We want our own metal-gear steering servo for 1:12 radio-controlled cars, 25 g class, about 100,000 a year. The car makers we supply keep replacing servos that strip their teeth when a front wheel hits something. We build small geared drives on our own lines. Two limits: the toolroom has no capacity for side actions on the case tools, and the final line places parts from straight above. Aim for a factory cost under $5, lead included.

The car fixes a lot. The body drops into a bay made for 35.5 x 15 mm. The ears are 2.1 mm thick and rest 20.2 mm above the base, with four 4.2 mm holes on 42.5 x 7.5 mm, open to the ends through 2.5 mm slots. The output axis is 12 mm from the cable end. The case top is at 30 mm there, with a 25-tooth, 5.9 mm spline standing 3.4 mm above it and an M3 horn screw. The lead leaves low at the cable end, where there's 6 mm before it has to bend. It needs at least 100 mm and a five-way PH plug at 2.0 mm pitch. The car's speed controller does all the control: two wires of reversing drive, 4.8 to 6 V and 2 A at most, and three wires for position (3.3 V supply, return and an analogue voltage back).

At 6 V I need 0.44 N m at stall, 0.15 N m lasting (about 1 kg on the car's 15 mm horn), 60° in 0.10 s, and 90° each way. If the controller loses its place, the servo must stop itself within 10° past either end without damage. Free play at the horn stays under 1.5°, and the whole thing under 30 g. Duty is short steering moves, with stall for a second or two. Expect dust and grit; it needn't be waterproof.

## Design

**What the horn asks of the motor**

The stall torque is 0.44 N m, which is 29 N at the 15 mm horn. The lasting load is 1 kg x 9.81 x 0.015 m = 0.15 N m. The speed is 60° in 0.10 s, or 100 rpm.

Two drive wires call for a brushed motor. An N20 frame with rare-earth magnets gives 3.3 mN m at stall and 22,000 rpm free at 6 V. I take 68% efficiency for teeth and pins, an estimate.

- Torque needs at least 0.44 / (0.0033 x 0.68) = 196:1.
- Speed allows at most 22,000 / 100 = 220:1.

The ratio has to fall between these.

**Fitting 205:1 into 33.7 x 13.2 mm**

With 0.9 mm walls, that is the room inside the case.

| Choice | Option | Result |
|---|---|---|
| Stages | Three, about 5.9:1 each | An 11-tooth pinion needs a 65-tooth wheel, 16.2 mm at module 0.25: too wide |
| | **Four** | Largest wheel 12.5 mm over its tips |
| Layout | All axes in a row | 29.1 mm of centres + 6.25 mm wheel + 5 mm half motor = 40.4 mm: too long |
| | **Folded on two pins** | Output to far pin is 15.26 mm |
| Position | Magnetic sensor | Needs a circuit board |
| | **Potentiometer on the output axis** | Reads the horn directly, three wires |
| Case | Cast aluminium | About 7 g of nylon becomes 14 g; the servo passes 30 g |
| | **Glass-filled nylon** | 25.65 g in all |

The stages are 10:45, 11:45 and 11:45 at module 0.25, then 11:30 at module 0.4, for 205.4:1. That gives 3.3 mN m x 205.4 x 0.68 = 0.46 N m. A profile shift of 0.5 keeps the small pinions from being undercut.

**Spending the 30 mm of height**

The motor stands upright at the end away from the cable, from Z = 2 to 17 mm above the base. Lying down, it would need a crown or bevel gear. The potentiometer stands beside it, under the output.

A 0.9 mm deck carries both. Above it each wheel lies one step higher than the one before, with 0.4 mm between overlapping wheels. The faces widen with the torque: 0.8, 1.0, 1.8 and 2.8 mm. The output wheel ends at Z = 25.8, the upper bearing fills 26.1 to 29.1, and the roof closes at 30.

**The pin that cannot reach the deck**

The first and third gears share a 1.5 mm pin held at both ends. The last mesh loads it with 78 N and the third gear's wheel with about 32 N. With supports at the middles of its seats, 10.9 mm apart, it sees 209 N mm / 0.33 mm³ = 630 MPa, which suits hardened bearing steel.

The second gear's axis is only 0.125 mm from the motor's, so its pin cannot continue down. It hangs from the top cover in a seat 4.4 mm deep, tied by ribs to three walls. The tooth load of 32 N acts 1.3 mm below the seat: 42 N mm / 0.17 mm³ = 245 MPa at 1.2 mm diameter. The smaller load on the gear's wheel pushes mostly the other way, so I leave it out.

**Keeping the spline steady**

Plain bores in nylon would wear and use up the 1.5° of play, so the output gets two ball bearings, 6 x 10 x 3 and 4 x 7 x 2.5 mm, 10.95 mm between centres. At stall the upper one carries about 55 N from the teeth and 45 N from the horn. The first, second and third gears run greased on hard pins, which saves six bearings.

**Stopping 5° past the end**

The upper bearing is 10 mm across and the output wheel 12.5, so there is no useful room for a stop on top. A peg under the wheel meets two blocks on the deck at 95° each way. At stall it presses with 0.44 / 0.00456 m = 96 N on 3.7 mm² of nylon, or 26 MPa. The lower bearing then carries about 80 N against a static rating of about 108 N.

**Getting five wires out**

The window for the boot is split between middle case and bottom cover, so neither tool needs a slide. A cable tie behind the boot takes a pull on the lead, and the wires have slack inside. A 100 nF capacitor bridges the motor's tags.

**Materials and processes at 100,000 a year**

| Piece | Material | Process | What it asks of the shape |
|---|---|---|---|
| Top, middle and bottom case | PA6-GF30 | Injection moulding, two-half tools | 0.9 mm walls, 0.5 to 1° draft |
| Cable boot | TPE | Injection moulding, one slide | Tapered bore |
| Motor pinion | Brass C360 | Turned from drawn pinion wire, reamed | Constant tooth section |
| First, second, third gear | 42CrMo4 | Metal injection moulding, reamed, hardened to 50 HRC | Wheel and pinion in one |
| Output gear | Stainless steel 420 | Metal injection moulding, tapped, hardened, ground | Cored hub |
| Pins, bearings, motor, potentiometer, capacitor, screws, tie, wires, plug | – | Bought | Standard sizes |

Cost decides the gears. Hobbing needs run-out between pinion and wheel, or two pieces pressed together. Moulding puts the teeth right against the wheel and saves that joint.

**Building it spline down**

1. At the bench, the pinion is pressed on the motor shaft and the capacitor soldered on. The lower bearing and motor go into the middle case, and two M1.6 screws hold the motor.
2. The top cover lies in a nest, spline down. Upper bearing, pins, output gear, then third, second and first gear go in from above.
3. The middle case goes on, then the potentiometer and its screw. The motor wires are soldered, and boot and tie seated.
4. The bottom cover closes the case. Four 1.6 x 22 mm screws pass through two pieces and grip 4.8 mm of the top cover.

Taking out these four screws opens the servo for service.

**Check against the brief**

Two changes asked for below, a faster motor winding and closer gear seats, are not yet in the model that follows. They and the open points hold up release.

| Target | Verdict |
|---|---|
| Bay, ears, output position, spline, M3, plug | Met: made to the given sizes |
| 6 mm at the cable end | Met: boot stands out 5.2 mm |
| Lead of 100 mm | Met: the 6.5 coiled turns alone hold about 110 mm |
| Under 30 g | Met: 25.65 g |
| 0.44 N m stall | To be tested: 0.46 N m at the estimated efficiency |
| 0.15 N m lasting | A third of stall, 0.5 A through 4 ohm = 1 W; heating, at this load and in short stalls, to be tested |
| 60° in 0.10 s | Missed from rest: 643°/s free, about 600 with grease drag, and 60 / 600 = 0.10 s leaves no time to start. The motor needs a faster winding, to be chosen once the rotor's run-up is worked out, then tested; it may raise the stall current, which must stay within 2 A, the surge on reversal and the load on the stops |
| 90° each way, stop within 10° | Met: 90° and 95° |
| Stopping without damage | Not shown: the loads above are for stall only. The blow from full speed must be worked out, and the gears, pins, lower bearing or stops strengthened if it is too much for them; then to be tested |
| Play under 1.5° | Estimated just under 1°; to be tested |
| 4.8 to 6 V, 2 A, five wires | Met at stall, with 1.5 A; a sudden reversal at full speed could briefly draw nearly 3 A, which the controller must limit: open until the car makers confirm that it does; two wires to the motor, three to the potentiometer |
| Wheel knocks | Open: a knock's torque and its stress on teeth and pins are still to be worked out, and the gears or pins changed if they would fail; then to be tested |
| Dust and grit | To be tested: boot and bearing shields only, no gaskets |
| No side actions on case tools | Met |
| Final assembly from above | Met for the servo; plug and contacts are fitted afterwards |
| 100,000 a year | To be tested on the lines; processes chosen for it |
| Under $5 | Not costed, so all pieces and the assembly have yet to be priced; one-piece gears, plain pins and simple case tools serve it |

These are the weak spots, of which the first three stay open:

- There is no clutch, so knocks go through the teeth.
- The lower bearing has little margin at the stops.
- At stall, with tolerances at three standard deviations, I estimate that the first-to-second gear mesh falls just below a contact ratio of 1. The 0.1 mm zone for the seats' axes must therefore be narrowed until the ratio stays above 1, and trial mouldings must show that it can be held.
- The closed case suits short moves, not continuous running under load.

design.py (build123d, millimetres) builds the pieces and their assembly, and ends with product, the parts list, where each made piece names the folder of its shop programs. Its other words: bodies: what moves as one, the first standing still; joins: how the copies of a body hold; joints: a tree, each at 0 in the pose drawn; stops: copies that meet at the end of a range; couples: gears, screws, belts and cables; cables: drawn only; order: each copy with the way it comes from, and how far; show: about six seconds of the product at work; part_of: the larger machine; yearly: how many are made in a year; spec: the ratings, loads, sizes and flows of such a product; drives: what moves each axis; tools: tool points with their payload; tolerances: datums, sizes and fits that matter, by piece. Part 1 of 2:

FILE: design.py
"""Five-wire metal-gear steering servo, 25 g class.

The pieces are drawn in the servo's own frame: X along the case from its middle (cable end negative),
Y across it, Z from the base to the spline."""
import math

from build123d import *


# ---- Case
LENGTH, WIDTH, HEIGHT = 35.5, 15.0, 30.0
BASE_SEAM_Z, TOP_SEAM_Z = 2.3, 17.0
CORNER_R, EDGE_R, BLEND_R, DRAFT = 1.0, 0.3, 0.4, 0.5
SEAM_BREAK = 0.1
GATE_D, GATE_DEPTH, GATE_PIP_D = 1.7, 0.2, 0.8
WALL, INNER_R = 0.9, 0.25
CASE_PLAY, DECK_PLAY, PILOT_PLAY = 0.1, 0.05, 0.01  # a side; the closest round the pilots of motor and potentiometer
SEAT_PRESS = 0.05  # on the bearings' diameter
LEAD_IN, SMALL_LEAD_IN = 0.3, 0.1
RIB_Z = 12.0  # lower edge of the cross ribs
LIP_T, LIP_H, LIP_X, SIDE_LIP, END_LIP = 0.6, 0.8, -4.5, 16.0, 4.0

# ---- Top cover
LUG_SPAN, LUG_Z, LUG_T, LUG_R = 48.5, 20.2, 2.1, 0.6
MOUNT_X, MOUNT_Y, MOUNT_D, MOUNT_SLOT, MOUNT_EDGE_R = 42.5, 7.5, 4.2, 2.5, 0.2
SKIRT_LENGTH, END_WALL_INSET = 33.8, 0.1
SHOULDER_Z, RIDGE_Z, RIDGE_LENGTH, RIDGE_STEP = 26.0, 29.0, 19.0, 0.8
CROWN_Z, CROWN_WIDTH, CROWN_X0, CROWN_X1, CROWN_LEAN = 29.5, 13.0, -13.2, 14.4, 28
BOSS_D, SHAFT_HOLE_D = 11.8, 6.3
PANEL_X, PANEL_LENGTH, PANEL_RIM, PANEL_DEPTH = 7.5, 8.0, 0.4, 0.3

# ---- Screws
SCREW_X, SCREW_Y, SCREW_HEAD = 32.0, 11.5, (2.6, 1.1)
RECESS_D, RECESS_DEPTH, RECESS_REACH = 2.9, 1.3, 2.45
SCREW_D, SCREW_LENGTH, SCREW_PITCH = 1.6, 22.0, 0.64
SCREW_CLEAR_D, SCREW_BOSS_R = 1.8, 1.7
PILOT_D, PILOT_DEPTH, PILOT_MOUTH = 1.35, 7.1, 1.5
CROSS_SPAN, CROSS_W, CROSS_DEPTH = 1.5, 0.4, 0.6

# ---- Gear train, 205.4 to 1 in four spur stages: (module, teeth, profile shift, tip diameter, root diameter)
MOTOR_PINION = (0.25, 10, 0.5, 3.18, 2.1)  # the pinions are topped, to tip lands of 0.35 module or more
FINE_PINION = (0.25, 11, 0.5, 3.44, 2.35)  # of the first and second gear
FINE_WHEEL = (0.25, 45, -0.5, 11.55, 10.45)  # of the first, second and third gear
LAST_PINION, OUTPUT_WHEEL = (0.4, 11, 0.5, 5.5, 3.8), (0.4, 30, -0.35, 12.5, 10.8)
PRESSURE_ANGLE, BACKLASH = 20, 0.015  # each gear's teeth are that much thin
ROOT_FILLET = 0.3  # in modules
TIP_ROOM, GEAR_CHAMFER = 0.3, 0.1
END_PLAY, PASSING_ROOM = 0.1, 0.4  # at each thrust face, and between gears that overlap
OUTPUT_X = -5.75
MIDDLE_X = OUTPUT_X + 8.26
FAR_X = MIDDLE_X + 7.0
MOTOR_X = MIDDLE_X + 6.875

# ---- Heights in the gear chamber: each wheel lies one step above the one before
DECK_Z = TOP_SEAM_Z + WALL
MOTOR_PINION_Z, MOTOR_PINION_W = 17.8, 1.3
GEAR_1_Z, WHEEL_1_W = DECK_Z + TIP_ROOM, 0.8
GEAR_2_Z, WHEEL_2_W = GEAR_1_Z + WHEEL_1_W + PASSING_ROOM, 1.0
GEAR_3_Z, WHEEL_3_W = GEAR_2_Z + WHEEL_2_W + PASSING_ROOM, 1.8
OUTPUT_WHEEL_Z, OUTPUT_WHEEL_W = GEAR_3_Z + WHEEL_3_W + PASSING_ROOM, 2.8
GEAR_1_H = GEAR_3_Z - END_PLAY - GEAR_1_Z
GEAR_2_H = OUTPUT_WHEEL_Z - END_PLAY - GEAR_2_Z
GEAR_3_H = OUTPUT_WHEEL_Z + OUTPUT_WHEEL_W - GEAR_3_Z

# ---- Pins: (diameter, length). Their knurled ends are pressed into the top cover; the middle one's plain end is a push fit in the deck
MIDDLE_PIN, MIDDLE_PIN_Z = (1.5, 14.0), 14.6
FAR_PIN, FAR_PIN_Z = (1.2, 8.0), GEAR_2_Z
PIN_PRESS, PIN_PLAY = 0.01, 0.02  # on the diameter, in the cover and in the gears
KNURL_RIDGES, KNURL_W, KNURL_H, KNURL_LENGTH = 8, 0.15, 0.04, 1.8
PIN_BOSS_D, PIN_HEADROOM = 3.3, 0.3
MIDDLE_BORE, FAR_BORE = MIDDLE_PIN[0] + PIN_PLAY, FAR_PIN[0] + PIN_PLAY

# ---- Stops
TRAVEL, OVERTRAVEL = 90, 5  # the controller's range each way from the middle, and from there to the stop
PEG_R, PEG_T, PEG_Z = 5.3, 1.6, 18.5
STOP_LENGTH, STOP_H, STOP_Y0, STOP_Y1 = 5.0, 3.3, 3.8, 6.3

# ---- Bearings: (bore, outside, width)
UPPER_BEARING, UPPER_BEARING_Z = (6.0, 10.0, 3.0), 26.1  # MR106ZZ
LOWER_BEARING, LOWER_BEARING_Z = (4.0, 7.0, 2.5), 15.4  # MR74ZZ
RING_T, RING_RELIEF, JOURNAL_PLAY = 0.45, 0.1, 0.01

# ---- Limits of the seats and bores that set the gears' centres: [under, over] on the diameter
PIN_SEAT_LIMITS, PILOT_LIMITS, BEARING_SEAT_LIMITS = [-0.03, 0.035], [-0.04, 0.035], [-0.04, 0.06]
GEAR_BORE_FIT, SEAT_ZONE = "H9", 0.1  # as hardened, and the diameter of the zone in which a seat's axis lies

# ---- Output
SPLINE_TEETH, SPLINE_D, SPLINE_ROOT_D, SPLINE_LAND = 25, 5.9, 5.1, 0.12  # 25T servo spline
SPLINE_Z, OUTPUT_TOP_Z, SPLINE_CHAMFER = 30.1, 33.4, 0.3
HORN_THREAD_D, HORN_THREAD_PITCH, HORN_SINK_D = 3.0, 0.5, 3.6  # M3 horn screw
HORN_THREAD_DEPTH, HORN_DRILL_D, HORN_DRILL_DEPTH = 5.0, 2.5, 7.0
HORN_REACH = 15.0  # of the car's steering arm
CORE_D, CORE_DEPTH = 2.2, 10.0  # keeps the hub's wall even
UPPER_COLLAR_D, LOWER_COLLAR_D, HUB_LEAD_IN = 6.5, 4.5, 0.2
SOCKET_D, SOCKET_FLATS = 2.5, 1.46  # the flats close the potentiometer's split shaft by 0.04
SOCKET_MOUTH, SOCKET_DEPTH = 3.6, 6.0  # it is round as deep as its mouth
OUTPUT_LENGTH = OUTPUT_TOP_Z - LOWER_BEARING_Z

# ---- Motor, N20 frame
MOTOR_D, MOTOR_FLATS, MOTOR_LENGTH, MOTOR_Z = 12.0, 10.0, 15.0, TOP_SEAM_Z
MOTOR_BOSS_D, MOTOR_BOSS_H, MOTOR_SHAFT_D = 4.0, 0.7, 1.0
MOTOR_SCREW_Y, MOTOR_SCREW_LENGTH, MOTOR_SCREW_HEAD = 9.0, 2.5, (2.8, 0.8)  # JCIS 10-70 M1.6
MOTOR_THREAD_PITCH, MOTOR_THREAD_DEPTH = 0.35, 2.2
MOTOR_TAG_Y, MOTOR_TAG = 7.2, (1.4, 0.2, 0.9)
MOTOR_TAG_Z = MOTOR_Z - MOTOR_LENGTH - 0.5
MOTOR_PINION_BORE = 0.98  # reamed H7, a press fit on the shaft
UNIT_GAP = 0.02  # between the fixed and the turning part of a bought unit

# ---- Potentiometer and capacitor
POT_Z = LOWER_BEARING_Z - WALL
POT_X0, POT_X1, POT_WIDTH, POT_H, POT_R = -4.8, 4.2, 9.5, 4.5, 0.8
POT_BUSH_D, POT_BUSH_H, POT_JOURNAL_D = 5.5, 0.7, 3.4
POT_SHAFT_D, POT_SHAFT_H = 2.2, 6.5
POT_FLATS, POT_SLIT, POT_PRONG_H = 1.5, 0.4, 3.6
POT_EAR_X, POT_EAR_D, POT_EAR_T, POT_SCREW_LENGTH = -6.6, 3.4, 0.8, 4.0
POT_TAG_X, POT_TAG_PITCH, POT_TAG = -3.8, 2.5, (0.3, 1.0, 2.2)
CAP_D, CAP_T, CAP_X, CAP_Z = 3.6, 1.8, 15.6, 5.5
CAP_LEAD_D, CAP_LEAD_PITCH, CAP_BEND_R = 0.4, 2.0, 0.6

# ---- Boot; its sections are (across, high, corner radius)
BOOT_Z, BOOT_LENGTH = 2.6, 5.2
BOOT_FLANGE, BOOT_FLANGE_T = (7.0, 4.6, 0.6), 1.2
BOOT_ROOT, BOOT_TIP, BOOT_BORE = (5.0, 3.2, 1.0), (3.9, 2.9, 1.0), (2.7, 1.7, 0.4)
BOOT_NECK, BOOT_NOTCH = (4.7, 3.1, 0.5), (4.5, 2.9, 0.5)  # the case squeezes the neck
BOOT_KEEPER, BOOT_KEEPER_T, BOOT_FLARE = (6.2, 3.9, 0.5), 0.8, 15

# ---- Cable tie behind the boot
TIE_W, TIE_T, TIE_HEAD = 1.8, 0.8, (3.0, 3.0, 2.4)
TIE_LOOP = (2.2, 1.3, 0.4)  # drawn tight: it bites 0.1 into the wires' insulation all round
TIE_X = WALL + END_PLAY + BOOT_KEEPER_T + TIE_HEAD[0] / 2 - LENGTH / 2

# ---- Lead, in the product's frame
WIRE_D, WIRE_PITCH, WIRE_STAGGER = 0.8, 0.85, 0.35
SLACK_X, SLACK_Y = -5.5, 3.0  # where the wires turn inside the case
BUNDLE_AT, BUNDLE_WAY, BUNDLE_ACROSS = (-27.2, -5.1, 6.4), (-0.6, -1.1, -0.5), (-0.6, 0.8, -0.5)
RIBBON_AT, RIBBON_WAY, RIBBON_ACROSS = (-33.8, -7.4, 4.7), (-1, 0.1, 0), (0, 1, 0.1)
COIL_START, COIL_END, COIL_R, COIL_TURNS = (-39.2, -7.0, 7.2), (-40.8, -40.5, 3.9), 2.6, 6.5
COIL_BOW = (-0.5, 0, 0.3)  # of its middle
FAN_AT, FAN_WAY = (-36.4, -40.4, 4.6), (1, 0.5, -0.8)  # where the ribbon starts to fan out to the plug

# ---- Plug, PH series
PLUG_AT, PLUG_TURN = (-29.5, -38.4, 0), -6
PLUG_WAYS, PLUG_PITCH, PLUG_LENGTH, PLUG_WIDTH, PLUG_WAIST, PLUG_H = 5, 2.0, 6.85, 11.8, 10.8, 4.5
PLUG_FLANGE_T, PLUG_FLANGE_H, PLUG_NOSE_T, PLUG_PIN_HOLE = 0.9, 1.4, 1.4, 0.7
PLUG_KEY_LENGTH, PLUG_KEY_W, PLUG_KEY_H = 6.5, 0.8, 0.5
LANCE_LENGTH, LANCE_W, WINDOW_LENGTH = 2.4, 1.2, 0.8
PLUG_COLLAR, PLUG_GROOVE = (2.0, 11.3), (0.8, 0.3)  # (long, across) and (across, deep)
BARB_LENGTH, BARB_H = 1.4, 0.4
CONTACT_X0, CONTACT_X1, CONTACT_Z, CONTACT_PLAY = 0.6, 6.2, 2.9, 0.05
CONTACT_BOX, CONTACT_W, CONTACT_H, BARREL_H = 1.9, 1.4, 1.9, 1.4

UP = (Align.CENTER, Align.CENTER, Align.MIN)
DOWN = (Align.CENTER, Align.CENTER, Align.MAX)
ONWARD = (Align.MIN, Align.CENTER)
SCREW_SPOTS = [(x * SCREW_X / 2, y * SCREW_Y / 2) for x in (-1, 1) for y in (-1, 1)]
WAYS = range(-2, 3)  # black, red, white, yellow, orange


# ---------------------------------------------------------------- shared features


def level(z):
    return Plane.XY.offset(z)


def leaning(height, angle=DRAFT):
    """How far a wall leans over that height."""
    return height * math.tan(math.radians(angle))


def tip_d(gear):
    return gear[3]


def root_d(gear):
    return gear[4]


def tooth_gaps(gear):
    """The gaps between involute teeth with rounded roots, with the first tooth on +X."""
    module, teeth, shift = gear[:3]
    pressure = math.radians(PRESSURE_ANGLE)
    root, rim, base = root_d(gear) / 2, (tip_d(gear) + module / 5) / 2, module * teeth / 2 * math.cos(pressure)
    half_gap = (math.pi / 2 - 2 * shift * math.tan(pressure) + BACKLASH / module) / teeth
    foot = max(root + module / 3, base)

    def flank(r, side):
        roll = math.acos(min(base / r, 1))
        turn = side * (half_gap - math.tan(pressure) + pressure + math.tan(roll) - roll)
        return r * math.cos(turn), r * math.sin(turn)

    radii = [foot + (rim - foot) * (k / 4) ** 2 for k in range(5)]  # two arcs to a flank, the shorter where it curves most
    with BuildSketch(mode=Mode.PRIVATE) as gap:
        with BuildLine():
            for side in (-1, 1):
                ThreePointArc(*(flank(r, side) for r in radii[:3]))
                ThreePointArc(*(flank(r, side) for r in radii[2:]))
            corners = [Vector(flank(foot, side)) * (root / flank(foot, side)[0]) for side in (-1, 1)]
            FilletPolyline(flank(foot, -1), *corners, flank(foot, 1), radius=ROOT_FILLET * module)
            ThreePointArc(flank(rim, -1), (rim, 0), flank(rim, 1))
        make_face()
    with BuildSketch(mode=Mode.PRIVATE) as gaps:
        with PolarLocations(0, teeth, start_angle=180 / teeth):
            add(gap.sketch)
    return gaps.sketch


def round_section(outline):
    """The half section of a round piece, from (diameter, z) of its lower end to its upper."""
    with BuildSketch(Plane.XZ, mode=Mode.PRIVATE) as section:
        Polygon((0, outline[0][1]), *[(d / 2, z) for d, z in outline], (0, outline[-1][1]), align=None)
    return section.sketch


def chamber_outline(inset=0.0, boss_r=SCREW_BOSS_R):
    """The inside of the case, between its four screw bosses."""
    with BuildSketch(mode=Mode.PRIVATE) as outline:
        box = Rectangle(LENGTH - 2 * (WALL + inset), WIDTH - 2 * (WALL + inset))
        with GridLocations(SCREW_X + 2 * boss_r, SCREW_Y + 2 * boss_r, 2, 2):
            RectangleRounded(4 * boss_r + 2 * inset, 4 * boss_r + 2 * inset, boss_r + inset, mode=Mode.SUBTRACT)
        fillet([v for v in outline.vertices() if math.isclose(abs(v.X), box.width / 2) or math.isclose(abs(v.Y), box.rectangle_height / 2)], EDGE_R)
    return outline.sketch


def chamber(z0, z1, angle=DRAFT, **sizes):
    """That outline from z0 to z1, drafted so that it narrows toward z1."""
    with BuildPart(mode=Mode.PRIVATE) as prism:
        with BuildSketch(level(z0)):
            add(chamber_outline(**sizes))
        extrude(amount=z1 - z0)
        draft(prism.faces().filter_by(Axis.Z, reverse=True), level(z0), math.copysign(angle, z1 - z0))
    return prism.part


def flatted_outline(d, flats):
    """A round with two flats, which face along X."""
    with BuildSketch(mode=Mode.PRIVATE) as outline:
        Circle(d / 2)
        Rectangle(flats, 2 * d, mode=Mode.INTERSECT)
    return outline.sketch


def boot_notch():
    """The window for the boot's neck, half in the middle case and half in the bottom cover."""
    with BuildPart(mode=Mode.PRIVATE) as notch:
        with BuildSketch(Plane.YZ.offset(-LENGTH / 2)):
            with Locations((0, BOOT_Z)):
                RectangleRounded(*BOOT_NOTCH)
        extrude(amount=2 * WALL, both=True)
    return notch.part


def lead_in(x, y, z, d, way, size=LEAD_IN):
    """The chamfer at the mouth of a hole that runs from z along way (1: up, -1: down)."""
    with BuildPart(mode=Mode.PRIVATE) as mouth:
        with Locations(Location((x, y, z), (90 - 90 * way, 0, 0))):
            Cone(d / 2 + size, d / 2, size, align=UP)
    return mouth.part


# ---------------------------------------------------------------- case


def make_top_cover():
    lug_top, end_x, knee_x = LUG_Z + LUG_T, LENGTH / 2, RIDGE_LENGTH / 2
    shoulder_x = end_x - leaning(SHOULDER_Z - lug_top, 2 * DRAFT)
    crown_run = leaning(CROWN_Z - SHOULDER_Z, CROWN_LEAN)
    panel_x0, panel_x1 = PANEL_X - PANEL_LENGTH / 2, PANEL_X + PANEL_LENGTH / 2
    ring_z, seat_z = UPPER_BEARING_Z, UPPER_BEARING_Z + UPPER_BEARING[2]
    middle_boss_z, far_boss_z = GEAR_3_Z + GEAR_3_H + END_PLAY, GEAR_2_Z + GEAR_2_H + END_PLAY
    with BuildPart() as cover:
        # Side profile with the lugs, drafted from the seam
        with BuildSketch(Plane.XZ) as side:
            half = [(SKIRT_LENGTH / 2, TOP_SEAM_Z), (SKIRT_LENGTH / 2, LUG_Z), (LUG_SPAN, LUG_Z), (LUG_SPAN, lug_top), (end_x, lug_top), (shoulder_x, SHOULDER_Z)]
            Polygon(*half, (knee_x + RIDGE_STEP / 2, RIDGE_Z - RIDGE_STEP), (knee_x, RIDGE_Z), (-knee_x, RIDGE_Z), *[(-x, z) for x, z in reversed(half)], align=None)
            fillet([v for v in side.vertices() if abs(v.X) < LUG_SPAN / 2 and v.Y > LUG_Z], BLEND_R)
        extrude(amount=WIDTH, both=True)
        with BuildSketch(level(TOP_SEAM_Z)):
            RectangleRounded(LUG_SPAN, WIDTH, LUG_R)
        extrude(amount=HEIGHT - TOP_SEAM_Z, taper=DRAFT, mode=Mode.INTERSECT)
        upper = [e for e in cover.edges() if e.bounding_box().min.Z > lug_top - EDGE_R]
        fillet([e for e in upper if abs(e.center().Y) > CROWN_WIDTH / 2 or abs(e.center().X) > MOUNT_X / 2], EDGE_R)
        # End walls under the lugs, rounded like the middle case
        with BuildSketch(level(LUG_Z)):
            RectangleRounded(LENGTH - 2 * END_WALL_INSET, WIDTH - 2 * END_WALL_INSET, CORNER_R)
        extrude(amount=TOP_SEAM_Z - LUG_Z, taper=DRAFT)
        # Crown, with the label panel and its gate
        with BuildPart() as crown:
            with BuildSketch(Plane.XZ) as ridge:
                Polygon((CROWN_X0 - crown_run, SHOULDER_Z), (CROWN_X1 + crown_run, SHOULDER_Z), (CROWN_X1, CROWN_Z), (panel_x1, CROWN_Z),
                        (panel_x1, HEIGHT), (panel_x0, HEIGHT), (panel_x0, CROWN_Z), (CROWN_X0, CROWN_Z), align=None)
                fillet([v for v in ridge.vertices() if v.X in (CROWN_X0, CROWN_X1)], BLEND_R)
            extrude(amount=WIDTH, both=True)
            with BuildSketch(level(SHOULDER_Z)):
                Rectangle(LUG_SPAN, CROWN_WIDTH + 2 * leaning(CROWN_Z - SHOULDER_Z))
            extrude(amount=HEIGHT, taper=DRAFT, mode=Mode.INTERSECT)
            with BuildSketch(level(HEIGHT)):
                with Locations((PANEL_X, 0)):
                    RectangleRounded(PANEL_LENGTH - 2 * PANEL_RIM, CROWN_WIDTH - 2 * PANEL_RIM, EDGE_R)
            extrude(amount=-PANEL_DEPTH, mode=Mode.SUBTRACT)
            with Locations((PANEL_X, 0, HEIGHT - PANEL_DEPTH - GATE_DEPTH)):
                Cylinder(GATE_D / 2, GATE_DEPTH, align=UP, mode=Mode.SUBTRACT)
                Cylinder(GATE_PIP_D / 2, 2 * GATE_DEPTH, align=UP)
        # Boss round the output
        with Locations((OUTPUT_X, 0, CROWN_Z)):
            Cylinder(BOSS_D / 2, HEIGHT - CROWN_Z, align=UP)
        fillet(cover.edges(Select.LAST).filter_by(GeomType.CIRCLE).sort_by(Axis.Z)[-1], BLEND_R)
        # Slotted mounting holes
        with BuildSketch(level(lug_top)):
            with GridLocations(MOUNT_X, MOUNT_Y, 2, 2):
                Circle(MOUNT_D / 2)
            with GridLocations(MOUNT_X + MOUNT_D, MOUNT_Y, 2, 2):
                Rectangle(MOUNT_D, MOUNT_SLOT)
        extrude(amount=-LUG_T, mode=Mode.SUBTRACT)
        fillet(cover.edges(Select.LAST).filter_by(GeomType.CIRCLE).filter_by(lambda e: math.isclose(e.radius, MOUNT_D / 2)).group_by(Axis.Z)[-1], MOUNT_EDGE_R)
        # Gear chamber, less the bosses that hang from its roof
        with BuildPart(mode=Mode.SUBTRACT):
            eaves, ridge_z, roof = SHOULDER_Z - WALL - EDGE_R / 2, RIDGE_Z - WALL, CROWN_Z - WALL
            with BuildSketch(Plane.XZ) as vault:
                Polygon((-end_x, TOP_SEAM_Z), (end_x, TOP_SEAM_Z), (end_x, eaves), (knee_x - WALL / 2, ridge_z - RIDGE_STEP),
                        (knee_x - WALL, ridge_z), (EDGE_R - knee_x, ridge_z), (-end_x, eaves), align=None)
                fillet([v for v in vault.vertices() if v.Y > SHOULDER_Z], BLEND_R)
            extrude(amount=WIDTH, both=True)
            with BuildPart() as attic:
                with BuildSketch(Plane.XZ):
                    inset, run = leaning(WALL, (90 - CROWN_LEAN) / 2), leaning(roof - eaves, CROWN_LEAN)
                    Polygon((CROWN_X0 + inset - run, eaves), (CROWN_X1 - inset + run, eaves), (CROWN_X1 - inset, roof), (CROWN_X0 + inset, roof), align=None)
                extrude(amount=CROWN_WIDTH / 2 - WALL, both=True)
                fillet(attic.edges().group_by(Axis.Z)[-1], INNER_R)
            add(chamber(TOP_SEAM_Z, HEIGHT), mode=Mode.INTERSECT)
            with BuildSketch(level(ring_z)):
                with Locations((OUTPUT_X, 0)):
                    Circle(UPPER_BEARING[1] / 2 + WALL)
                    Rectangle(UPPER_BEARING[0], WIDTH)
                    Rectangle(FAR_X - OUTPUT_X, WALL, align=ONWARD)
            extrude(amount=HEIGHT - ring_z, mode=Mode.SUBTRACT)
            for x, boss_z in ((MIDDLE_X, middle_boss_z), (FAR_X, far_boss_z)):
                with Locations((x, 0, boss_z)):
                    Cone(PIN_BOSS_D / 2, PIN_BOSS_D / 2 + leaning(HEIGHT - boss_z, 2 * DRAFT), HEIGHT - boss_z, align=UP, mode=Mode.SUBTRACT)
            # The far pin hangs from its boss alone, so ribs tie that to three walls
            with BuildSketch(level(far_boss_z + TIP_ROOM)):
                with Locations((FAR_X, 0)):
                    Rectangle(WALL, WIDTH)
                    Rectangle(end_x - FAR_X, WALL, align=ONWARD)
            extrude(amount=HEIGHT - far_boss_z, taper=-DRAFT, mode=Mode.SUBTRACT)
        # Bearing seat, whose shoulder touches the outer ring only
        with Locations((OUTPUT_X, 0, seat_z)):
            Cylinder((UPPER_BEARING[1] - SEAT_PRESS) / 2, UPPER_BEARING[2], align=DOWN, mode=Mode.SUBTRACT)
            Cylinder(UPPER_BEARING[1] / 2 - 2 * RING_T, RING_RELIEF, align=UP, mode=Mode.SUBTRACT)
            Cylinder(SHAFT_HOLE_D / 2, HEIGHT - seat_z, align=UP, mode=Mode.SUBTRACT)
        add(lead_in(OUTPUT_X, 0, ring_z, UPPER_BEARING[1] - SEAT_PRESS, 1), mode=Mode.SUBTRACT)
        # Seats of the pins, which are pressed in to the floor
        for x, mouth, (d, length), pin_z in ((MIDDLE_X, middle_boss_z, MIDDLE_PIN, MIDDLE_PIN_Z), (FAR_X, far_boss_z, FAR_PIN, FAR_PIN_Z)):
            with Locations((x, 0, mouth)):
                Cylinder((d - PIN_PRESS) / 2, pin_z + length - mouth, align=UP, mode=Mode.SUBTRACT)
            add(lead_in(x, 0, mouth, d - PIN_PRESS, 1, SMALL_LEAD_IN), mode=Mode.SUBTRACT)
        # Pilot holes for the case screws
        with Locations(level(TOP_SEAM_Z)), Locations(*SCREW_SPOTS):
            Cylinder(PILOT_D / 2, PILOT_DEPTH, align=UP, mode=Mode.SUBTRACT)
            Cylinder(SCREW_CLEAR_D / 2, PILOT_MOUTH, align=UP, mode=Mode.SUBTRACT)
    return cover.part


def stop_outline():
    """One of the output's stops: its face lies flat on the peg, and its tail runs on along the wall, round the wheels."""
    with BuildSketch(mode=Mode.PRIVATE) as outline:
        with Locations((OUTPUT_X + PEG_T / 2, STOP_Y0)):
            Rectangle(STOP_LENGTH, STOP_Y1 - STOP_Y0, align=Align.MIN)
        with Locations(Location((OUTPUT_X, 0), 180 - TRAVEL - OVERTRAVEL)):
            Rectangle(WIDTH, PEG_T, align=ONWARD, mode=Mode.SUBTRACT)
        with Locations((MIDDLE_X, 0)):
            Circle(tip_d(FINE_WHEEL) / 2 + TIP_ROOM, mode=Mode.SUBTRACT)
    return outline.sketch


def make_middle_case():
    ledge_z, pad_z, seat_floor = TOP_SEAM_Z - WALL, GEAR_1_Z - END_PLAY, MIDDLE_PIN_Z - PIN_HEADROOM
    pot_rib_x, motor_rib_x = OUTPUT_X + POT_X1 + CASE_PLAY + WALL / 2, MOTOR_X - MOTOR_FLATS / 2 - CASE_PLAY - WALL / 2
    motor_pilot_d, pot_pilot_d = MOTOR_BOSS_D + 2 * PILOT_PLAY, POT_BUSH_D + 2 * PILOT_PLAY
    with BuildPart() as case:
        with BuildSketch(level(BASE_SEAM_Z)):
            RectangleRounded(LENGTH, WIDTH, CORNER_R)
        extrude(amount=TOP_SEAM_Z - BASE_SEAM_Z, taper=DRAFT)
        chamfer(case.edges().group_by(Axis.Z)[-1], SEAM_BREAK)
        # The deck stands up into the top cover and centres it
        add(chamber(TOP_SEAM_Z, DECK_Z, inset=DECK_PLAY))
        chamfer(case.edges().group_by(Axis.Z)[-1], 2 * SMALL_LEAD_IN)
        # Room for motor and potentiometer, less its bosses and the ribs that key them
        with BuildPart(mode=Mode.SUBTRACT) as room:
            add(chamber(BASE_SEAM_Z, ledge_z))
            with BuildSketch(level(ledge_z)):
                add(chamber_outline(WALL))
            extrude(amount=WALL)
            fillet(room.edges().group_by(Axis.Z)[-1], INNER_R)
            with BuildSketch(level(ledge_z)):
                with Locations((MOTOR_X, 0)):
                    add(flatted_outline(MOTOR_D + 2 * CASE_PLAY, MOTOR_FLATS + 2 * CASE_PLAY))
            extrude(amount=WALL)
            with BuildSketch(level(POT_Z)):
                with Locations((OUTPUT_X, 0)):
                    Circle(LOWER_BEARING[1] / 2 + WALL + LEAD_IN)
                    Rectangle(WALL, WIDTH)
                with Locations((OUTPUT_X + POT_EAR_X / 2, 0)):
                    SlotCenterToCenter(-POT_EAR_X, POT_EAR_D)
            extrude(amount=MOTOR_Z - POT_Z, mode=Mode.SUBTRACT)
            with BuildSketch(level(MOTOR_Z)):
                with Locations((pot_rib_x, 0), (motor_rib_x, 0)):
                    Rectangle(WALL, 2 * WIDTH)
            extrude(amount=RIB_Z - MOTOR_Z, taper=DRAFT, mode=Mode.SUBTRACT)
            with BuildSketch(level(MOTOR_Z)):
                with Locations((MIDDLE_X, 0)):
                    Circle(PIN_BOSS_D / 2)
                with Locations((pot_rib_x, 0)):
                    Rectangle(MIDDLE_X - pot_rib_x, WALL, align=ONWARD)
            extrude(amount=seat_floor - WALL - MOTOR_Z, mode=Mode.SUBTRACT)
        # Thrust pads of the first gear and, open toward its wheel, of the second
        with Locations((MIDDLE_X, 0, DECK_Z)):
            Cylinder(PIN_BOSS_D / 2, pad_z - DECK_Z, align=UP)
        with BuildSketch(level(DECK_Z)):
            with Locations((MOTOR_X, 0)):
                Circle(motor_pilot_d / 2 + WALL)
            with Locations((MIDDLE_X + tip_d(FINE_WHEEL) / 2 + TIP_ROOM, 0)):
                Rectangle(WIDTH, WIDTH, align=ONWARD, mode=Mode.INTERSECT)
        extrude(amount=GEAR_2_Z - END_PLAY - DECK_Z)
        # The output's two stops, rounded at the root of their faces
        with BuildSketch(level(DECK_Z)):
            add(stop_outline())
            mirror(about=Plane.XZ)
        extrude(amount=STOP_H, dir=(0, 0, 1), taper=DRAFT)
        fillet(case.edges(Select.LAST).group_by(Axis.Z)[0].sort_by(Axis.X)[:2], BLEND_R)
        # Seats of bearing and potentiometer, which one stepped core pin forms
        with Locations((OUTPUT_X, 0, LOWER_BEARING_Z)):
            Cylinder((LOWER_BEARING[1] - SEAT_PRESS) / 2, LOWER_BEARING[2], align=UP, mode=Mode.SUBTRACT)
            Cylinder(pot_pilot_d / 2, WALL, align=DOWN, mode=Mode.SUBTRACT)
        add(lead_in(OUTPUT_X, 0, DECK_Z, LOWER_BEARING[1] - SEAT_PRESS, -1), mode=Mode.SUBTRACT)
        add(lead_in(OUTPUT_X, 0, POT_Z, pot_pilot_d, 1), mode=Mode.SUBTRACT)
        with Locations((OUTPUT_X + POT_EAR_X, 0, POT_Z)):
            Cylinder(PILOT_D / 2, DECK_Z - POT_Z, align=UP, mode=Mode.SUBTRACT)
        add(lead_in(OUTPUT_X + POT_EAR_X, 0, POT_Z, PILOT_D, 1), mode=Mode.SUBTRACT)
        # Seats of motor and middle pin
        with Locations((MOTOR_X, 0, MOTOR_Z)):
            Cylinder(motor_pilot_d / 2, GEAR_2_Z - MOTOR_Z, align=UP, mode=Mode.SUBTRACT)
            with GridLocations(0, MOTOR_SCREW_Y, 1, 2):
                Cylinder(SCREW_CLEAR_D / 2, WALL, align=UP, mode=Mode.SUBTRACT)
        add(lead_in(MOTOR_X, 0, MOTOR_Z, motor_pilot_d, 1), mode=Mode.SUBTRACT)
        with Locations((MIDDLE_X, 0, seat_floor)):
            Cylinder(MIDDLE_PIN[0] / 2, pad_z - seat_floor, align=UP, mode=Mode.SUBTRACT)
        add(lead_in(MIDDLE_X, 0, pad_z, MIDDLE_PIN[0], -1, 2 * SMALL_LEAD_IN), mode=Mode.SUBTRACT)
        # Ways for the case screws and the boot
        with Locations(level(BASE_SEAM_Z)), Locations(*SCREW_SPOTS):
            Cylinder(SCREW_CLEAR_D / 2, TOP_SEAM_Z - BASE_SEAM_Z, align=UP, mode=Mode.SUBTRACT)
        add(boot_notch(), mode=Mode.SUBTRACT)
    return case.part


def make_bottom_cover():
    with BuildPart() as cover:
        with BuildSketch(level(BASE_SEAM_Z)):
            RectangleRounded(LENGTH, WIDTH, CORNER_R)
        extrude(amount=-BASE_SEAM_Z, taper=2 * DRAFT)
        fillet(cover.edges().group_by(Axis.Z)[0], BLEND_R)
        chamfer(cover.edges().group_by(Axis.Z)[-1], SEAM_BREAK)
        with BuildPart(mode=Mode.SUBTRACT) as room:
            add(chamber(BASE_SEAM_Z, WALL, 2 * DRAFT, boss_r=RECESS_D / 2 + WALL))
            fillet(room.edges().group_by(Axis.Z)[0], INNER_R)
        # Lips centre it in the middle case; under the seam they run into the wall
        for reach, top in ((WALL / 2, BASE_SEAM_Z), (-CASE_PLAY, BASE_SEAM_Z + LIP_H)):
            with BuildSketch(level(WALL)):
                with Locations((LIP_X, 0)), GridLocations(0, WIDTH - 2 * WALL - LIP_T + reach, 1, 2):
                    Rectangle(SIDE_LIP, LIP_T + reach)
                with Locations((LENGTH / 2 - WALL - LIP_T, 0)):
                    Rectangle(LIP_T + reach, END_LIP, align=ONWARD)
            extrude(amount=top - WALL)
        chamfer(cover.edges().group_by(Axis.Z)[-1], SMALL_LEAD_IN)
        # Corner recesses for the screw heads
        with BuildSketch():
            with Locations(*SCREW_SPOTS):
                Circle(RECESS_D / 2)
            with GridLocations(LENGTH, WIDTH, 2, 2):
                Rectangle(2 * RECESS_REACH, 2 * RECESS_REACH)
        extrude(amount=RECESS_DEPTH, mode=Mode.SUBTRACT)
        with Locations(*SCREW_SPOTS):
            Cylinder(SCREW_CLEAR_D / 2, BASE_SEAM_Z, align=UP, mode=Mode.SUBTRACT)
        # Gate dimple
        with BuildSketch():
            Circle(GATE_D / 2)
            Circle(GATE_PIP_D / 2, mode=Mode.SUBTRACT)
        extrude(amount=GATE_DEPTH, mode=Mode.SUBTRACT)
        add(boot_notch(), mode=Mode.SUBTRACT)
    return cover.part


def boot_bore(length):
    """The way for the wires: 0.3 wider and 0.2 higher than their bundle at the mouth, drafted inward, and flared where they are threaded in."""
    inner_x = WALL + END_PLAY + BOOT_KEEPER_T
    with BuildPart(mode=Mode.PRIVATE) as bore:
        with BuildSketch(Plane.YZ.offset(-BOOT_LENGTH)):
            RectangleRounded(*BOOT_BORE)
        extrude(amount=BOOT_LENGTH + inner_x - BOOT_KEEPER_T, taper=-DRAFT)
        extrude(bore.faces().sort_by(Axis.X)[-1], amount=BOOT_KEEPER_T, taper=-BOOT_FLARE)
        extrude(bore.faces().sort_by(Axis.X)[-1], amount=length - BOOT_LENGTH - inner_x)
    return bore.part


def make_cable_boot():
    """Along X, with the outside of the end wall at 0."""
    with BuildPart() as boot:
        with BuildSketch(Plane.YZ):
            RectangleRounded(*BOOT_FLANGE)
        extrude(amount=-BOOT_FLANGE_T)
        fillet(boot.edges().group_by(Axis.X)[0], EDGE_R)
        for x, section in ((-BOOT_FLANGE_T, BOOT_ROOT), (-BOOT_LENGTH, BOOT_TIP)):
            with BuildSketch(Plane.YZ.offset(x)):
                RectangleRounded(*section)
        loft()
        fillet(boot.edges().group_by(Axis.X)[0], EDGE_R)
        fillet(boot.faces().filter_by(Plane.YZ).sort_by(Axis.X)[1].inner_wires()[0].edges(), EDGE_R)
        # The neck lies in the wall, and the keeper behind it
        with BuildSketch(Plane.YZ):
            RectangleRounded(*BOOT_NECK)
        extrude(amount=WALL + END_PLAY)
        with BuildSketch(Plane.YZ.offset(WALL + END_PLAY)):
            with Locations((0, (BOOT_KEEPER[1] - BOOT_NECK[1]) / 2)):
                RectangleRounded(*BOOT_KEEPER)
        extrude(amount=BOOT_KEEPER_T)
        add(boot_bore(2 * BOOT_LENGTH), mode=Mode.SUBTRACT)
    return boot.part


# ---------------------------------------------------------------- gears
# Each stands on z = 0. A blank is its round outline, (diameter, z) from the lower end to the upper.


def rim(gear, z0, z1, lower=GEAR_CHAMFER, upper=GEAR_CHAMFER):
    """The blank of a row of teeth, with their ends chamfered."""
    tip = tip_d(gear)
    return [(tip - 2 * lower, z0)] * (lower > 0) + [(tip, z0 + lower), (tip, z1 - upper)] + [(tip - 2 * upper, z1)] * (upper > 0)


def output_blank():
    lower, upper = LOWER_BEARING[0] - JOURNAL_PLAY, UPPER_BEARING[0] - JOURNAL_PLAY
    wheel_top, collar_top = OUTPUT_WHEEL_Z + OUTPUT_WHEEL_W, UPPER_BEARING_Z - END_PLAY
    outline = [(lower - 2 * HUB_LEAD_IN, LOWER_BEARING_Z), (lower, LOWER_BEARING_Z + LEAD_IN), (lower, DECK_Z), (LOWER_COLLAR_D, DECK_Z), (LOWER_COLLAR_D, OUTPUT_WHEEL_Z),
               *rim(OUTPUT_WHEEL, OUTPUT_WHEEL_Z, wheel_top), (UPPER_COLLAR_D, wheel_top), (UPPER_COLLAR_D, collar_top), (upper, collar_top),
               (upper, SPLINE_Z - SMALL_LEAD_IN), (SPLINE_D, SPLINE_Z), (SPLINE_D, OUTPUT_TOP_Z - SPLINE_CHAMFER), (SPLINE_D - 2 * SPLINE_CHAMFER, OUTPUT_TOP_Z)]
    return [(d, z - LOWER_BEARING_Z) for d, z in outline]


def make_motor_pinion():
    with BuildPart() as pinion:
        revolve(round_section(rim(MOTOR_PINION, 0, MOTOR_PINION_W)), Axis.Z)
        extrude(tooth_gaps(MOTOR_PINION), amount=MOTOR_PINION_W, mode=Mode.SUBTRACT)
        Cylinder(MOTOR_PINION_BORE / 2, MOTOR_PINION_W, align=UP, mode=Mode.SUBTRACT)
        add(lead_in(0, 0, 0, MOTOR_PINION_BORE, 1, SMALL_LEAD_IN), mode=Mode.SUBTRACT)
    return pinion.part


def compound_gear(wheel_w, pinion, height, bore, stock):
    """A wheel with its pinion on top, in one piece. It goes on its pin pinion first; stock is left in the bore for the reamer."""
    with BuildPart() as gear:
        revolve(round_section(rim(FINE_WHEEL, 0, wheel_w, 0, 0) + rim(pinion, wheel_w, height, 0)), Axis.Z)
        extrude(tooth_gaps(FINE_WHEEL), amount=wheel_w, mode=Mode.SUBTRACT)
        with BuildSketch(level(wheel_w)):
            add(tooth_gaps(pinion))
        extrude(amount=height - wheel_w, mode=Mode.SUBTRACT)
        Cylinder((bore - stock) / 2, height, align=UP, mode=Mode.SUBTRACT)
        add(lead_in(0, 0, 0, bore, 1, SMALL_LEAD_IN), mode=Mode.SUBTRACT)
        add(lead_in(0, 0, height, bore, -1, SMALL_LEAD_IN), mode=Mode.SUBTRACT)
    return gear.part


def make_first_gear(stock=0.0):
    return compound_gear(WHEEL_1_W, FINE_PINION, GEAR_1_H, MIDDLE_BORE, stock)


def make_second_gear(stock=0.0):
    return compound_gear(WHEEL_2_W, FINE_PINION, GEAR_2_H, FAR_BORE, stock)


def make_third_gear(stock=0.0):
    return compound_gear(WHEEL_3_W, LAST_PINION, GEAR_3_H, MIDDLE_BORE, stock)


def make_output_gear():
    """z = 0 is its lower end, level with the lower bearing."""
    wheel_z, mouth = OUTPUT_WHEEL_Z - LOWER_BEARING_Z, math.pi * SPLINE_D / SPLINE_TEETH - SPLINE_LAND
    with BuildPart() as gear:
        revolve(round_section(output_blank()), Axis.Z)
        corners = gear.edges().filter_by(GeomType.CIRCLE).filter_by_position(Axis.Z, wheel_z - END_PLAY, wheel_z + END_PLAY)
        fillet(corners.sort_by(SortBy.RADIUS)[0], BLEND_R)  # where the hub meets the wheel
        with BuildSketch(level(wheel_z)):
            add(tooth_gaps(OUTPUT_WHEEL))
        extrude(amount=OUTPUT_WHEEL_W, mode=Mode.SUBTRACT)
        # Spline and thread for the horn
        with BuildSketch(level(OUTPUT_LENGTH)):
            with PolarLocations(0, SPLINE_TEETH):
                Polygon((SPLINE_ROOT_D / 2, -SPLINE_LAND / 2), (SPLINE_D / 2, -mouth / 2), (SPLINE_D / 2, mouth / 2), (SPLINE_ROOT_D / 2, SPLINE_LAND / 2), align=None)
        extrude(amount=SPLINE_Z - OUTPUT_TOP_Z, mode=Mode.SUBTRACT)
        with Locations((0, 0, OUTPUT_LENGTH)):
            Cylinder(HORN_THREAD_D / 2, HORN_THREAD_DEPTH, align=DOWN, mode=Mode.SUBTRACT)
            Cylinder(HORN_DRILL_D / 2, HORN_DRILL_DEPTH, align=DOWN, mode=Mode.SUBTRACT)
            Cone(CORE_D / 2 - leaning(CORE_DEPTH), CORE_D / 2, CORE_DEPTH, align=DOWN, mode=Mode.SUBTRACT)
        add(lead_in(0, 0, OUTPUT_LENGTH, HORN_THREAD_D, -1, (HORN_SINK_D - HORN_THREAD_D) / 2), mode=Mode.SUBTRACT)
        # Peg under the wheel, which meets the stops with its flat sides
        with BuildSketch(level(wheel_z)):
            Rectangle(2 * PEG_R, PEG_T, align=(Align.MAX, Align.CENTER))
            Circle(PEG_R, mode=Mode.INTERSECT)
        extrude(amount=PEG_Z - OUTPUT_WHEEL_Z)
        # Socket for the potentiometer: its flats lie deep inside, so that the shaft has length to give, and its mouth is the grinding centre
        extrude(flatted_outline(SOCKET_D, SOCKET_FLATS), amount=SOCKET_DEPTH, mode=Mode.SUBTRACT)
        Cylinder(SOCKET_D / 2, SOCKET_MOUTH - (SOCKET_D - SOCKET_FLATS) / 2, align=UP, mode=Mode.SUBTRACT)
        with Locations((0, 0, SOCKET_MOUTH)):
            Cone(SOCKET_D / 2, SOCKET_FLATS / 2, (SOCKET_D - SOCKET_FLATS) / 2, align=DOWN, mode=Mode.SUBTRACT)
        add(lead_in(0, 0, 0, SOCKET_D, 1, HUB_LEAD_IN), mode=Mode.SUBTRACT)
    return gear.part


# ---------------------------------------------------------------- bought parts


def make_pin(d, length):
    with BuildPart() as pin:
        Cylinder(d / 2, length, align=UP)
        chamfer(pin.edges().filter_by(GeomType.CIRCLE), d / 6)
        with BuildSketch(level(length - d / 6)):
            with PolarLocations(d / 2, KNURL_RIDGES):
                Polygon((-KNURL_H, -KNURL_W), (KNURL_H, 0), (-KNURL_H, KNURL_W), align=None)
        extrude(amount=-KNURL_LENGTH)
    return pin.part


def make_inner_ring(bearing):
    bore, _, width = bearing
    with BuildPart() as ring:
        with BuildSketch():
            Circle(bore / 2 + RING_T)
            Circle(bore / 2, mode=Mode.SUBTRACT)
        extrude(amount=width)
    return ring.part


def make_outer_ring(bearing):  # with the balls and their shields, which lie back from both faces
    bore, outside, width = bearing
    with BuildPart() as ring:
        Cylinder(outside / 2, width, align=UP)
        chamfer(ring.edges().filter_by(GeomType.CIRCLE), SMALL_LEAD_IN)
        Cylinder(bore / 2 + RING_T + UNIT_GAP, width, align=UP, mode=Mode.SUBTRACT)
        with Locations((0, 0, 0), (0, 0, width)):
            Cylinder(outside / 2 - RING_T, RING_T, mode=Mode.SUBTRACT)
    return ring.part


def make_motor_can():  # its front face is at z = 0
    with BuildPart() as can:
        extrude(flatted_outline(MOTOR_D, MOTOR_FLATS), amount=-MOTOR_LENGTH)
        chamfer(can.edges().filter_by(Axis.Z, reverse=True), LEAD_IN)
        Cylinder(MOTOR_BOSS_D / 2, MOTOR_BOSS_H, align=UP)
        with Locations((0, 0, -MOTOR_LENGTH)):
            Cylinder(MOTOR_BOSS_D / 2, MOTOR_BOSS_H, align=DOWN)
            Cylinder(MOTOR_SHAFT_D / 2 + UNIT_GAP, MOTOR_LENGTH + MOTOR_BOSS_H, align=UP, mode=Mode.SUBTRACT)
            with GridLocations(0, MOTOR_TAG_Y, 1, 2):
                Box(*MOTOR_TAG, align=DOWN)
        with GridLocations(0, MOTOR_SCREW_Y, 1, 2):
            Cylinder(SCREW_D / 2, MOTOR_THREAD_DEPTH, align=DOWN, mode=Mode.SUBTRACT)
    return can.part


def make_motor_rotor():
    with BuildPart() as rotor:
        with Locations((0, 0, -MOTOR_LENGTH)):
            Cylinder(MOTOR_SHAFT_D / 2, MOTOR_LENGTH + MOTOR_PINION_Z + MOTOR_PINION_W - MOTOR_Z, align=UP)
        chamfer(rotor.edges().sort_by(Axis.Z)[-1], SMALL_LEAD_IN)
    return rotor.part


def make_potentiometer_body():  # its mounting face is at z = 0
    with BuildPart() as pot:
        with BuildSketch():
            with Locations((POT_X0, 0)):
                RectangleRounded(POT_X1 - POT_X0, POT_WIDTH, POT_R, align=ONWARD)
        extrude(amount=-POT_H)
        with BuildSketch():
            with Locations((POT_EAR_X / 2, 0)):
                SlotCenterToCenter(-POT_EAR_X, POT_EAR_D)
            with Locations((POT_EAR_X, 0)):
                Circle(SCREW_CLEAR_D / 2, mode=Mode.SUBTRACT)
        extrude(amount=-POT_EAR_T)
        Cylinder(POT_BUSH_D / 2, POT_BUSH_H, align=UP)
        with Locations((POT_TAG_X, 0, -POT_H)), GridLocations(0, POT_TAG_PITCH, 1, 3):
            Box(*POT_TAG, align=DOWN)
        with Locations((0, 0, WALL - POT_H)):
            Cylinder(POT_JOURNAL_D / 2 + UNIT_GAP, POT_H, align=UP, mode=Mode.SUBTRACT)
    return pot.part


def make_potentiometer_shaft():  # its end is split into two springy prongs
    with BuildPart() as shaft:
        Cylinder(POT_SHAFT_D / 2, POT_SHAFT_H - POT_PRONG_H, align=UP)
        extrude(flatted_outline(POT_SHAFT_D, POT_FLATS), amount=POT_SHAFT_H)
        chamfer(shaft.edges().group_by(Axis.Z)[-1], 2 * SMALL_LEAD_IN)
        with Locations((0, 0, POT_SHAFT_H)):
            Box(POT_SLIT, POT_SHAFT_D, POT_PRONG_H, align=DOWN, mode=Mode.SUBTRACT)
        with Locations((0, 0, POT_BUSH_H)):
            Cylinder(POT_JOURNAL_D / 2, POT_H + POT_BUSH_H - WALL, align=DOWN)
    return shaft.part


def make_cable_tie():  # round the lead, which runs along X; its tail is cut off at the head
    with BuildPart() as tie:
        with BuildSketch(Plane.YZ):
            RectangleRounded(TIE_LOOP[0] + 2 * TIE_T, TIE_LOOP[1] + 2 * TIE_T, TIE_LOOP[2] + TIE_T)
            RectangleRounded(*TIE_LOOP, mode=Mode.SUBTRACT)
        extrude(amount=TIE_W / 2, both=True)
        with Locations((0, 0, TIE_LOOP[1] / 2 + TIE_T / 2)):
            Box(*TIE_HEAD, align=UP)
        fillet(tie.edges().group_by(Axis.Z)[-1], EDGE_R)
    return tie.part


def make_capacitor():  # a disc whose leads are bent to lie against the motor's tags
    tag_x, tag_y, tag_z = MOTOR_X - CAP_X, (MOTOR_TAG_Y - MOTOR_TAG[1] - CAP_LEAD_D) / 2, MOTOR_TAG_Z - CAP_Z
    with BuildPart() as capacitor:
        with BuildLine() as lead:
            FilletPolyline((0, CAP_LEAD_PITCH / 2, 0), (0, CAP_LEAD_PITCH / 2, tag_z), (tag_x / 2, tag_y, tag_z), (tag_x - MOTOR_TAG[0] / 2, tag_y, tag_z), radius=CAP_BEND_R)
        with BuildSketch(Plane(lead.line @ 0, z_dir=lead.line % 0)):
            Circle(CAP_LEAD_D / 2)
        sweep()
        mirror(about=Plane.XZ)
        with BuildPart() as disc:
            Cylinder(CAP_D / 2, CAP_T, rotation=(0, 90, 0))
            fillet(disc.edges().filter_by(GeomType.CIRCLE), CAP_T / 3)
    return capacitor.part


def make_screw(length, head):
    """A pan head screw with a cross recess, which bears at z = 0."""
    head_d, head_h = head
    with BuildPart() as screw:
        Cylinder(head_d / 2, head_h, align=UP)
        fillet(screw.edges().sort_by(Axis.Z)[-1], head_h / 2)
        Cylinder(SCREW_D / 2, length, align=DOWN)
        chamfer(screw.edges().sort_by(Axis.Z)[0], SCREW_D / 8)
        with BuildSketch(level(head_h)):
            Rectangle(CROSS_SPAN, CROSS_W)
            Rectangle(CROSS_W, CROSS_SPAN)
        extrude(amount=-CROSS_DEPTH, mode=Mode.SUBTRACT)
    return screw.part

def make_plug_housing():
    """The wires enter at x = 0; it lies on its rear flange and its two keys."""
    catch_x, roof = CONTACT_X1 - CONTACT_BOX - CONTACT_PLAY, CONTACT_Z + CONTACT_H / 2 + CONTACT_PLAY
    way_w, way_h = CONTACT_W + 2 * CONTACT_PLAY, CONTACT_H + 2 * CONTACT_PLAY
    with BuildPart() as plug:
        with BuildSketch(level(PLUG_FLANGE_H)):
            Rectangle(PLUG_LENGTH, PLUG_WAIST, align=ONWARD)
            Rectangle(*PLUG_COLLAR, align=ONWARD)
            with Locations((PLUG_LENGTH - PLUG_NOSE_T, 0)):
                Rectangle(PLUG_NOSE_T, PLUG_WIDTH, align=ONWARD)
        extrude(amount=PLUG_H - PLUG_FLANGE_H)
        chamfer(plug.edges().group_by(Axis.X)[-1], LEAD_IN)
        with BuildSketch():
            Rectangle(PLUG_FLANGE_T, PLUG_WIDTH, align=ONWARD)
        extrude(amount=PLUG_H)
        with BuildSketch(level(PLUG_FLANGE_H)):
            with GridLocations(0, 2 * PLUG_PITCH, 1, 2):
                Rectangle(PLUG_KEY_LENGTH, PLUG_KEY_W, align=ONWARD)
        extrude(amount=-PLUG_KEY_H)
        # Five ways, each with a pin hole in front and a barbed lance above
        for width, height, depth in ((way_w, way_h, CONTACT_X1 + CONTACT_PLAY), (PLUG_PIN_HOLE, PLUG_PIN_HOLE, PLUG_LENGTH)):
            with BuildSketch(Plane.YZ):
                with Locations((0, CONTACT_Z)), GridLocations(PLUG_PITCH, 0, PLUG_WAYS, 1):
                    Rectangle(width, height)
            extrude(amount=depth, mode=Mode.SUBTRACT)
        with BuildSketch(level(PLUG_H)):
            with Locations((catch_x - LANCE_LENGTH, 0)), GridLocations(0, PLUG_PITCH, 1, PLUG_WAYS):
                Rectangle(LANCE_LENGTH + WINDOW_LENGTH, way_w, align=ONWARD)
                Rectangle(LANCE_LENGTH, LANCE_W, align=ONWARD, mode=Mode.SUBTRACT)
        extrude(amount=CONTACT_Z - PLUG_H, mode=Mode.SUBTRACT)
        with Locations((catch_x, 0, PLUG_H)), GridLocations(0, PLUG_PITCH, 1, PLUG_WAYS):  # a groove from each window over the nose
            Box(PLUG_LENGTH - catch_x, *PLUG_GROOVE, align=(Align.MIN, Align.CENTER, Align.MAX), mode=Mode.SUBTRACT)
        for way in WAYS:
            with BuildSketch(Plane.XZ.offset(way * PLUG_PITCH)):
                Polygon((catch_x - BARB_LENGTH, roof), (catch_x, roof - BARB_H), (catch_x, roof), align=None)
            extrude(amount=LANCE_W / 2, both=True)
    return plug.part


def make_plug_contact():
    """Crimp barrel and socket box, as they lie in the housing's middle way."""
    with BuildPart() as contact:
        with BuildSketch(Plane.YZ.offset(CONTACT_X0)):
            with Locations((0, CONTACT_Z - (CONTACT_H - BARREL_H) / 2)):
                RectangleRounded(CONTACT_W, BARREL_H, BLEND_R)
        extrude(amount=CONTACT_X1 - CONTACT_BOX - CONTACT_X0)
        with BuildSketch(Plane.YZ.offset(CONTACT_X1)):
            with Locations((0, CONTACT_Z)):
                Rectangle(CONTACT_W, CONTACT_H)
                Rectangle(PLUG_PIN_HOLE, PLUG_PIN_HOLE, mode=Mode.SUBTRACT)
        extrude(amount=-CONTACT_BOX)
    return contact.part


# ---------------------------------------------------------------- assembly

SERVO = Location((0, 0, WIDTH / 2), (90, 0, 0))
PLUG_TILT = math.degrees(math.atan2(PLUG_FLANGE_H - PLUG_KEY_H, PLUG_KEY_LENGTH - PLUG_FLANGE_T))
PLUG = Location(PLUG_AT, (0, 0, PLUG_TURN)) * Rot(0, PLUG_TILT, 0) * Pos(-PLUG_FLANGE_T, 0, 0)
OUT, IN = [0, -1, 0], [0, 1, 0]  # toward the spline, toward the base
PLUG_WAY = Plane(PLUG).x_dir


def at(x, y, z, turn=0.0, flipped=False):
    """A place in the servo's frame."""
    return SERVO * Location((x, y, z), (180 * flipped, 0, turn))


def point(x, y, z):
    return list(at(x, y, z).position)


if __name__ == "__main__":
    case_screw = make_screw(SCREW_LENGTH, SCREW_HEAD)
    motor_screw = make_screw(MOTOR_SCREW_LENGTH, MOTOR_SCREW_HEAD)
    contact = make_plug_contact()
    assembly = Compound(children=[
        SERVO * make_middle_case(),  # Middle case-1
        SERVO * make_top_cover(),  # Top cover-1
        SERVO * make_bottom_cover(),  # Bottom cover-1
        at(-LENGTH / 2, 0, BOOT_Z) * make_cable_boot(),  # Cable boot-1
        at(TIE_X, 0, BOOT_Z) * make_cable_tie(),  # Cable tie-1
        *[at(x, y, RECESS_DEPTH, flipped=True) * case_screw for x, y in SCREW_SPOTS],  # Case screw
        at(MOTOR_X, 0, MOTOR_Z) * make_motor_can(),  # Motor can-1
        at(MOTOR_X, 0, MOTOR_Z) * make_motor_rotor(),  # Motor rotor-1
        *[at(MOTOR_X, y * MOTOR_SCREW_Y / 2, DECK_Z) * motor_screw for y in (-1, 1)],  # Motor screw
        at(CAP_X, 0, CAP_Z) * make_capacitor(),  # Capacitor-1
        at(MOTOR_X, 0, MOTOR_PINION_Z, 180 / MOTOR_PINION[1]) * make_motor_pinion(),  # Motor pinion-1
        at(MIDDLE_X, 0, GEAR_1_Z) * make_first_gear(),  # First gear-1
        at(FAR_X, 0, GEAR_2_Z) * make_second_gear(),  # Second gear-1
        at(MIDDLE_X, 0, GEAR_3_Z) * make_third_gear(),  # Third gear-1
        at(MIDDLE_X, 0, MIDDLE_PIN_Z) * make_pin(*MIDDLE_PIN),  # Middle pin-1
        at(FAR_X, 0, FAR_PIN_Z) * make_pin(*FAR_PIN),  # Far pin-1
        at(OUTPUT_X, 0, LOWER_BEARING_Z) * make_output_gear(),  # Output gear-1
        at(OUTPUT_X, 0, UPPER_BEARING_Z) * make_outer_ring(UPPER_BEARING),  # Upper bearing outer ring-1
        at(OUTPUT_X, 0, UPPER_BEARING_Z) * make_inner_ring(UPPER_BEARING),  # Upper bearing inner ring-1
        at(OUTPUT_X, 0, LOWER_BEARING_Z) * make_outer_ring(LOWER_BEARING),  # Lower bearing outer ring-1
        at(OUTPUT_X, 0, LOWER_BEARING_Z) * make_inner_ring(LOWER_BEARING),  # Lower bearing inner ring-1
        at(OUTPUT_X, 0, POT_Z) * make_potentiometer_body(),  # Potentiometer body-1
        at(OUTPUT_X, 0, POT_Z) * make_potentiometer_shaft(),  # Potentiometer shaft-1
        at(OUTPUT_X + POT_EAR_X, 0, POT_Z - POT_EAR_T, flipped=True) * make_screw(POT_SCREW_LENGTH, SCREW_HEAD),  # Potentiometer screw-1
        PLUG * make_plug_housing(),  # Plug housing-1
        *[PLUG * Location((0, way * PLUG_PITCH, 0)) * contact for way in WAYS],  # Plug contact
    ])


# ---------------------------------------------------------------- product


def wire(way):
    """Points and headings of one wire, from its solder tag to its contact."""
    back, onward = [-1, 0, 0], [1, 0, 0]
    y, z = -way * WIRE_D / 2, BOOT_Z + WIRE_STAGGER * (-1) ** way  # in the boot, three lie on two
    if way >= 0:  # from the potentiometer in a slack loop, so that the boot can hang aside while its screw is driven
        tag_y, tag_z = (1 - way) * POT_TAG_PITCH, POT_Z - POT_H - POT_TAG[2] / 2
        run = [(point(x, tag_y, tag_z), onward) for x in (OUTPUT_X + POT_TAG_X + POT_TAG[0] / 2, SLACK_X)]
        run += [(point(SLACK_X + (tag_z - z) / 2, tag_y / 2 + y, (tag_z + z) / 2), IN), (point(SLACK_X, 2 * y, z), back)]
    else:  # along the floor from the motor, in a slack bow beside those loops
        run = [(point(x, -(way + 1.5) * MOTOR_TAG_Y, MOTOR_TAG_Z), back) for x in (MOTOR_X - MOTOR_TAG[0] / 2, MOTOR_X - MOTOR_FLATS / 2)]
        run.append((point(SLACK_X, SLACK_Y + 2 * y, z), back))
    run += [(point(x, y, z), back) for x in (TIE_X + TIE_HEAD[0] / 2, -LENGTH / 2 - BOOT_LENGTH)]
    # The five bend away as a bundle and spread into a ribbon, which winds from under the coil's start to over its end
    heading, across = Vector(BUNDLE_WAY).normalized(), Vector(BUNDLE_ACROSS).normalized()
    run.append((Vector(BUNDLE_AT) - across * y + heading.cross(across) * (z - BOOT_Z), heading))
    run.append((Vector(RIBBON_AT) + Vector(RIBBON_ACROSS).normalized() * way * WIRE_PITCH, Vector(RIBBON_WAY).normalized()))
    start, end = Vector(COIL_START), Vector(COIL_END)
    along, advance = (end - start).normalized(), (end - start) / (2 * math.pi * COIL_TURNS)
    right = Vector(0, 0, 1).cross(along).normalized()
    up = along.cross(right)
    for turn in (step * math.pi / 3 for step in range(round(6 * COIL_TURNS) + 1)):
        spoke, swing = -up * math.cos(turn) - right * math.sin(turn), up * math.sin(turn) - right * math.cos(turn)
        centre = start + advance * turn + Vector(COIL_BOW) * math.sin(turn / (2 * COIL_TURNS))
        run.append((centre + spoke * COIL_R - along * way * WIRE_PITCH, (swing * COIL_R + advance).normalized()))
    run.append((Vector(FAN_AT) - along * way * WIRE_PITCH, Vector(FAN_WAY).normalized()))
    run += [((PLUG * Location((x, way * PLUG_PITCH, CONTACT_Z))).position, PLUG_WAY) for x in (-WIRE_D, CONTACT_X0)]
    return [["frame", list(spot), list(heading)] for spot, heading in run]


def hinge(name, x, z):
    return {"name": name, "type": "hinge", "on": "frame", "moves": name, "at": point(x, 0, z), "axis": OUT}


def stage(follows, drive, pinion, wheel, between):
    return {"follows": follows, "drive": drive, "ratio": -wheel[1] / pinion[1], "between": between}


def seats(z, fine_seat, fine_limits):
    """The limits of a moulding's seats: the middle pin's and the bearing's, which both pass z, and one whose fine teeth need it placed from the middle pin's."""
    pin, bearing = [MIDDLE_X, 0, z], [OUTPUT_X, 0, z]
    return {"datums": [[0, (WIDTH - WALL) / 2, TOP_SEAM_Z], pin, bearing],
            "features": [{"at": pin, "size": PIN_SEAT_LIMITS}, {"at": bearing, "size": BEARING_SEAT_LIMITS}, {"at": fine_seat, "size": fine_limits, "position": SEAT_ZONE}]}


def hard_pin(pin, grams):
    return {"bought": f"hardened and ground pin {pin[0]}x{pin[1]:g}, 60 HRC, one end knurled", "material": "bearing steel 100Cr6", "finish": "steel", "grams": grams}


def forming_screw(length, finish, grams):
    return {"bought": f"thread-forming pan head micro screw {SCREW_D}x{length:g}", "material": "steel", "finish": finish, "grams": grams,
            "threads": [{"male": True, "d": SCREW_D, "pitch": -SCREW_PITCH, "from": [0, 0, 0], "to": [0, 0, -length]}]}


CASE = {"material": "PA6-GF30", "finish": "#2b2b2e plastic"}
STEEL = {"material": "alloy steel 42CrMo4", "finish": "steel"}
MOTOR = {"bought": "DC motor N20 with rare-earth magnets, 6 V 22000 rpm, stall 3.3 mN m at 1.5 A", "material": "steel"}
POT = {"bought": "servo potentiometer 5 kohm linear, 270 deg, split shaft with two flats"}
MR106 = {"bought": "ball bearing MR106ZZ 6x10x3", "material": "bearing steel 100Cr6", "finish": "steel"}
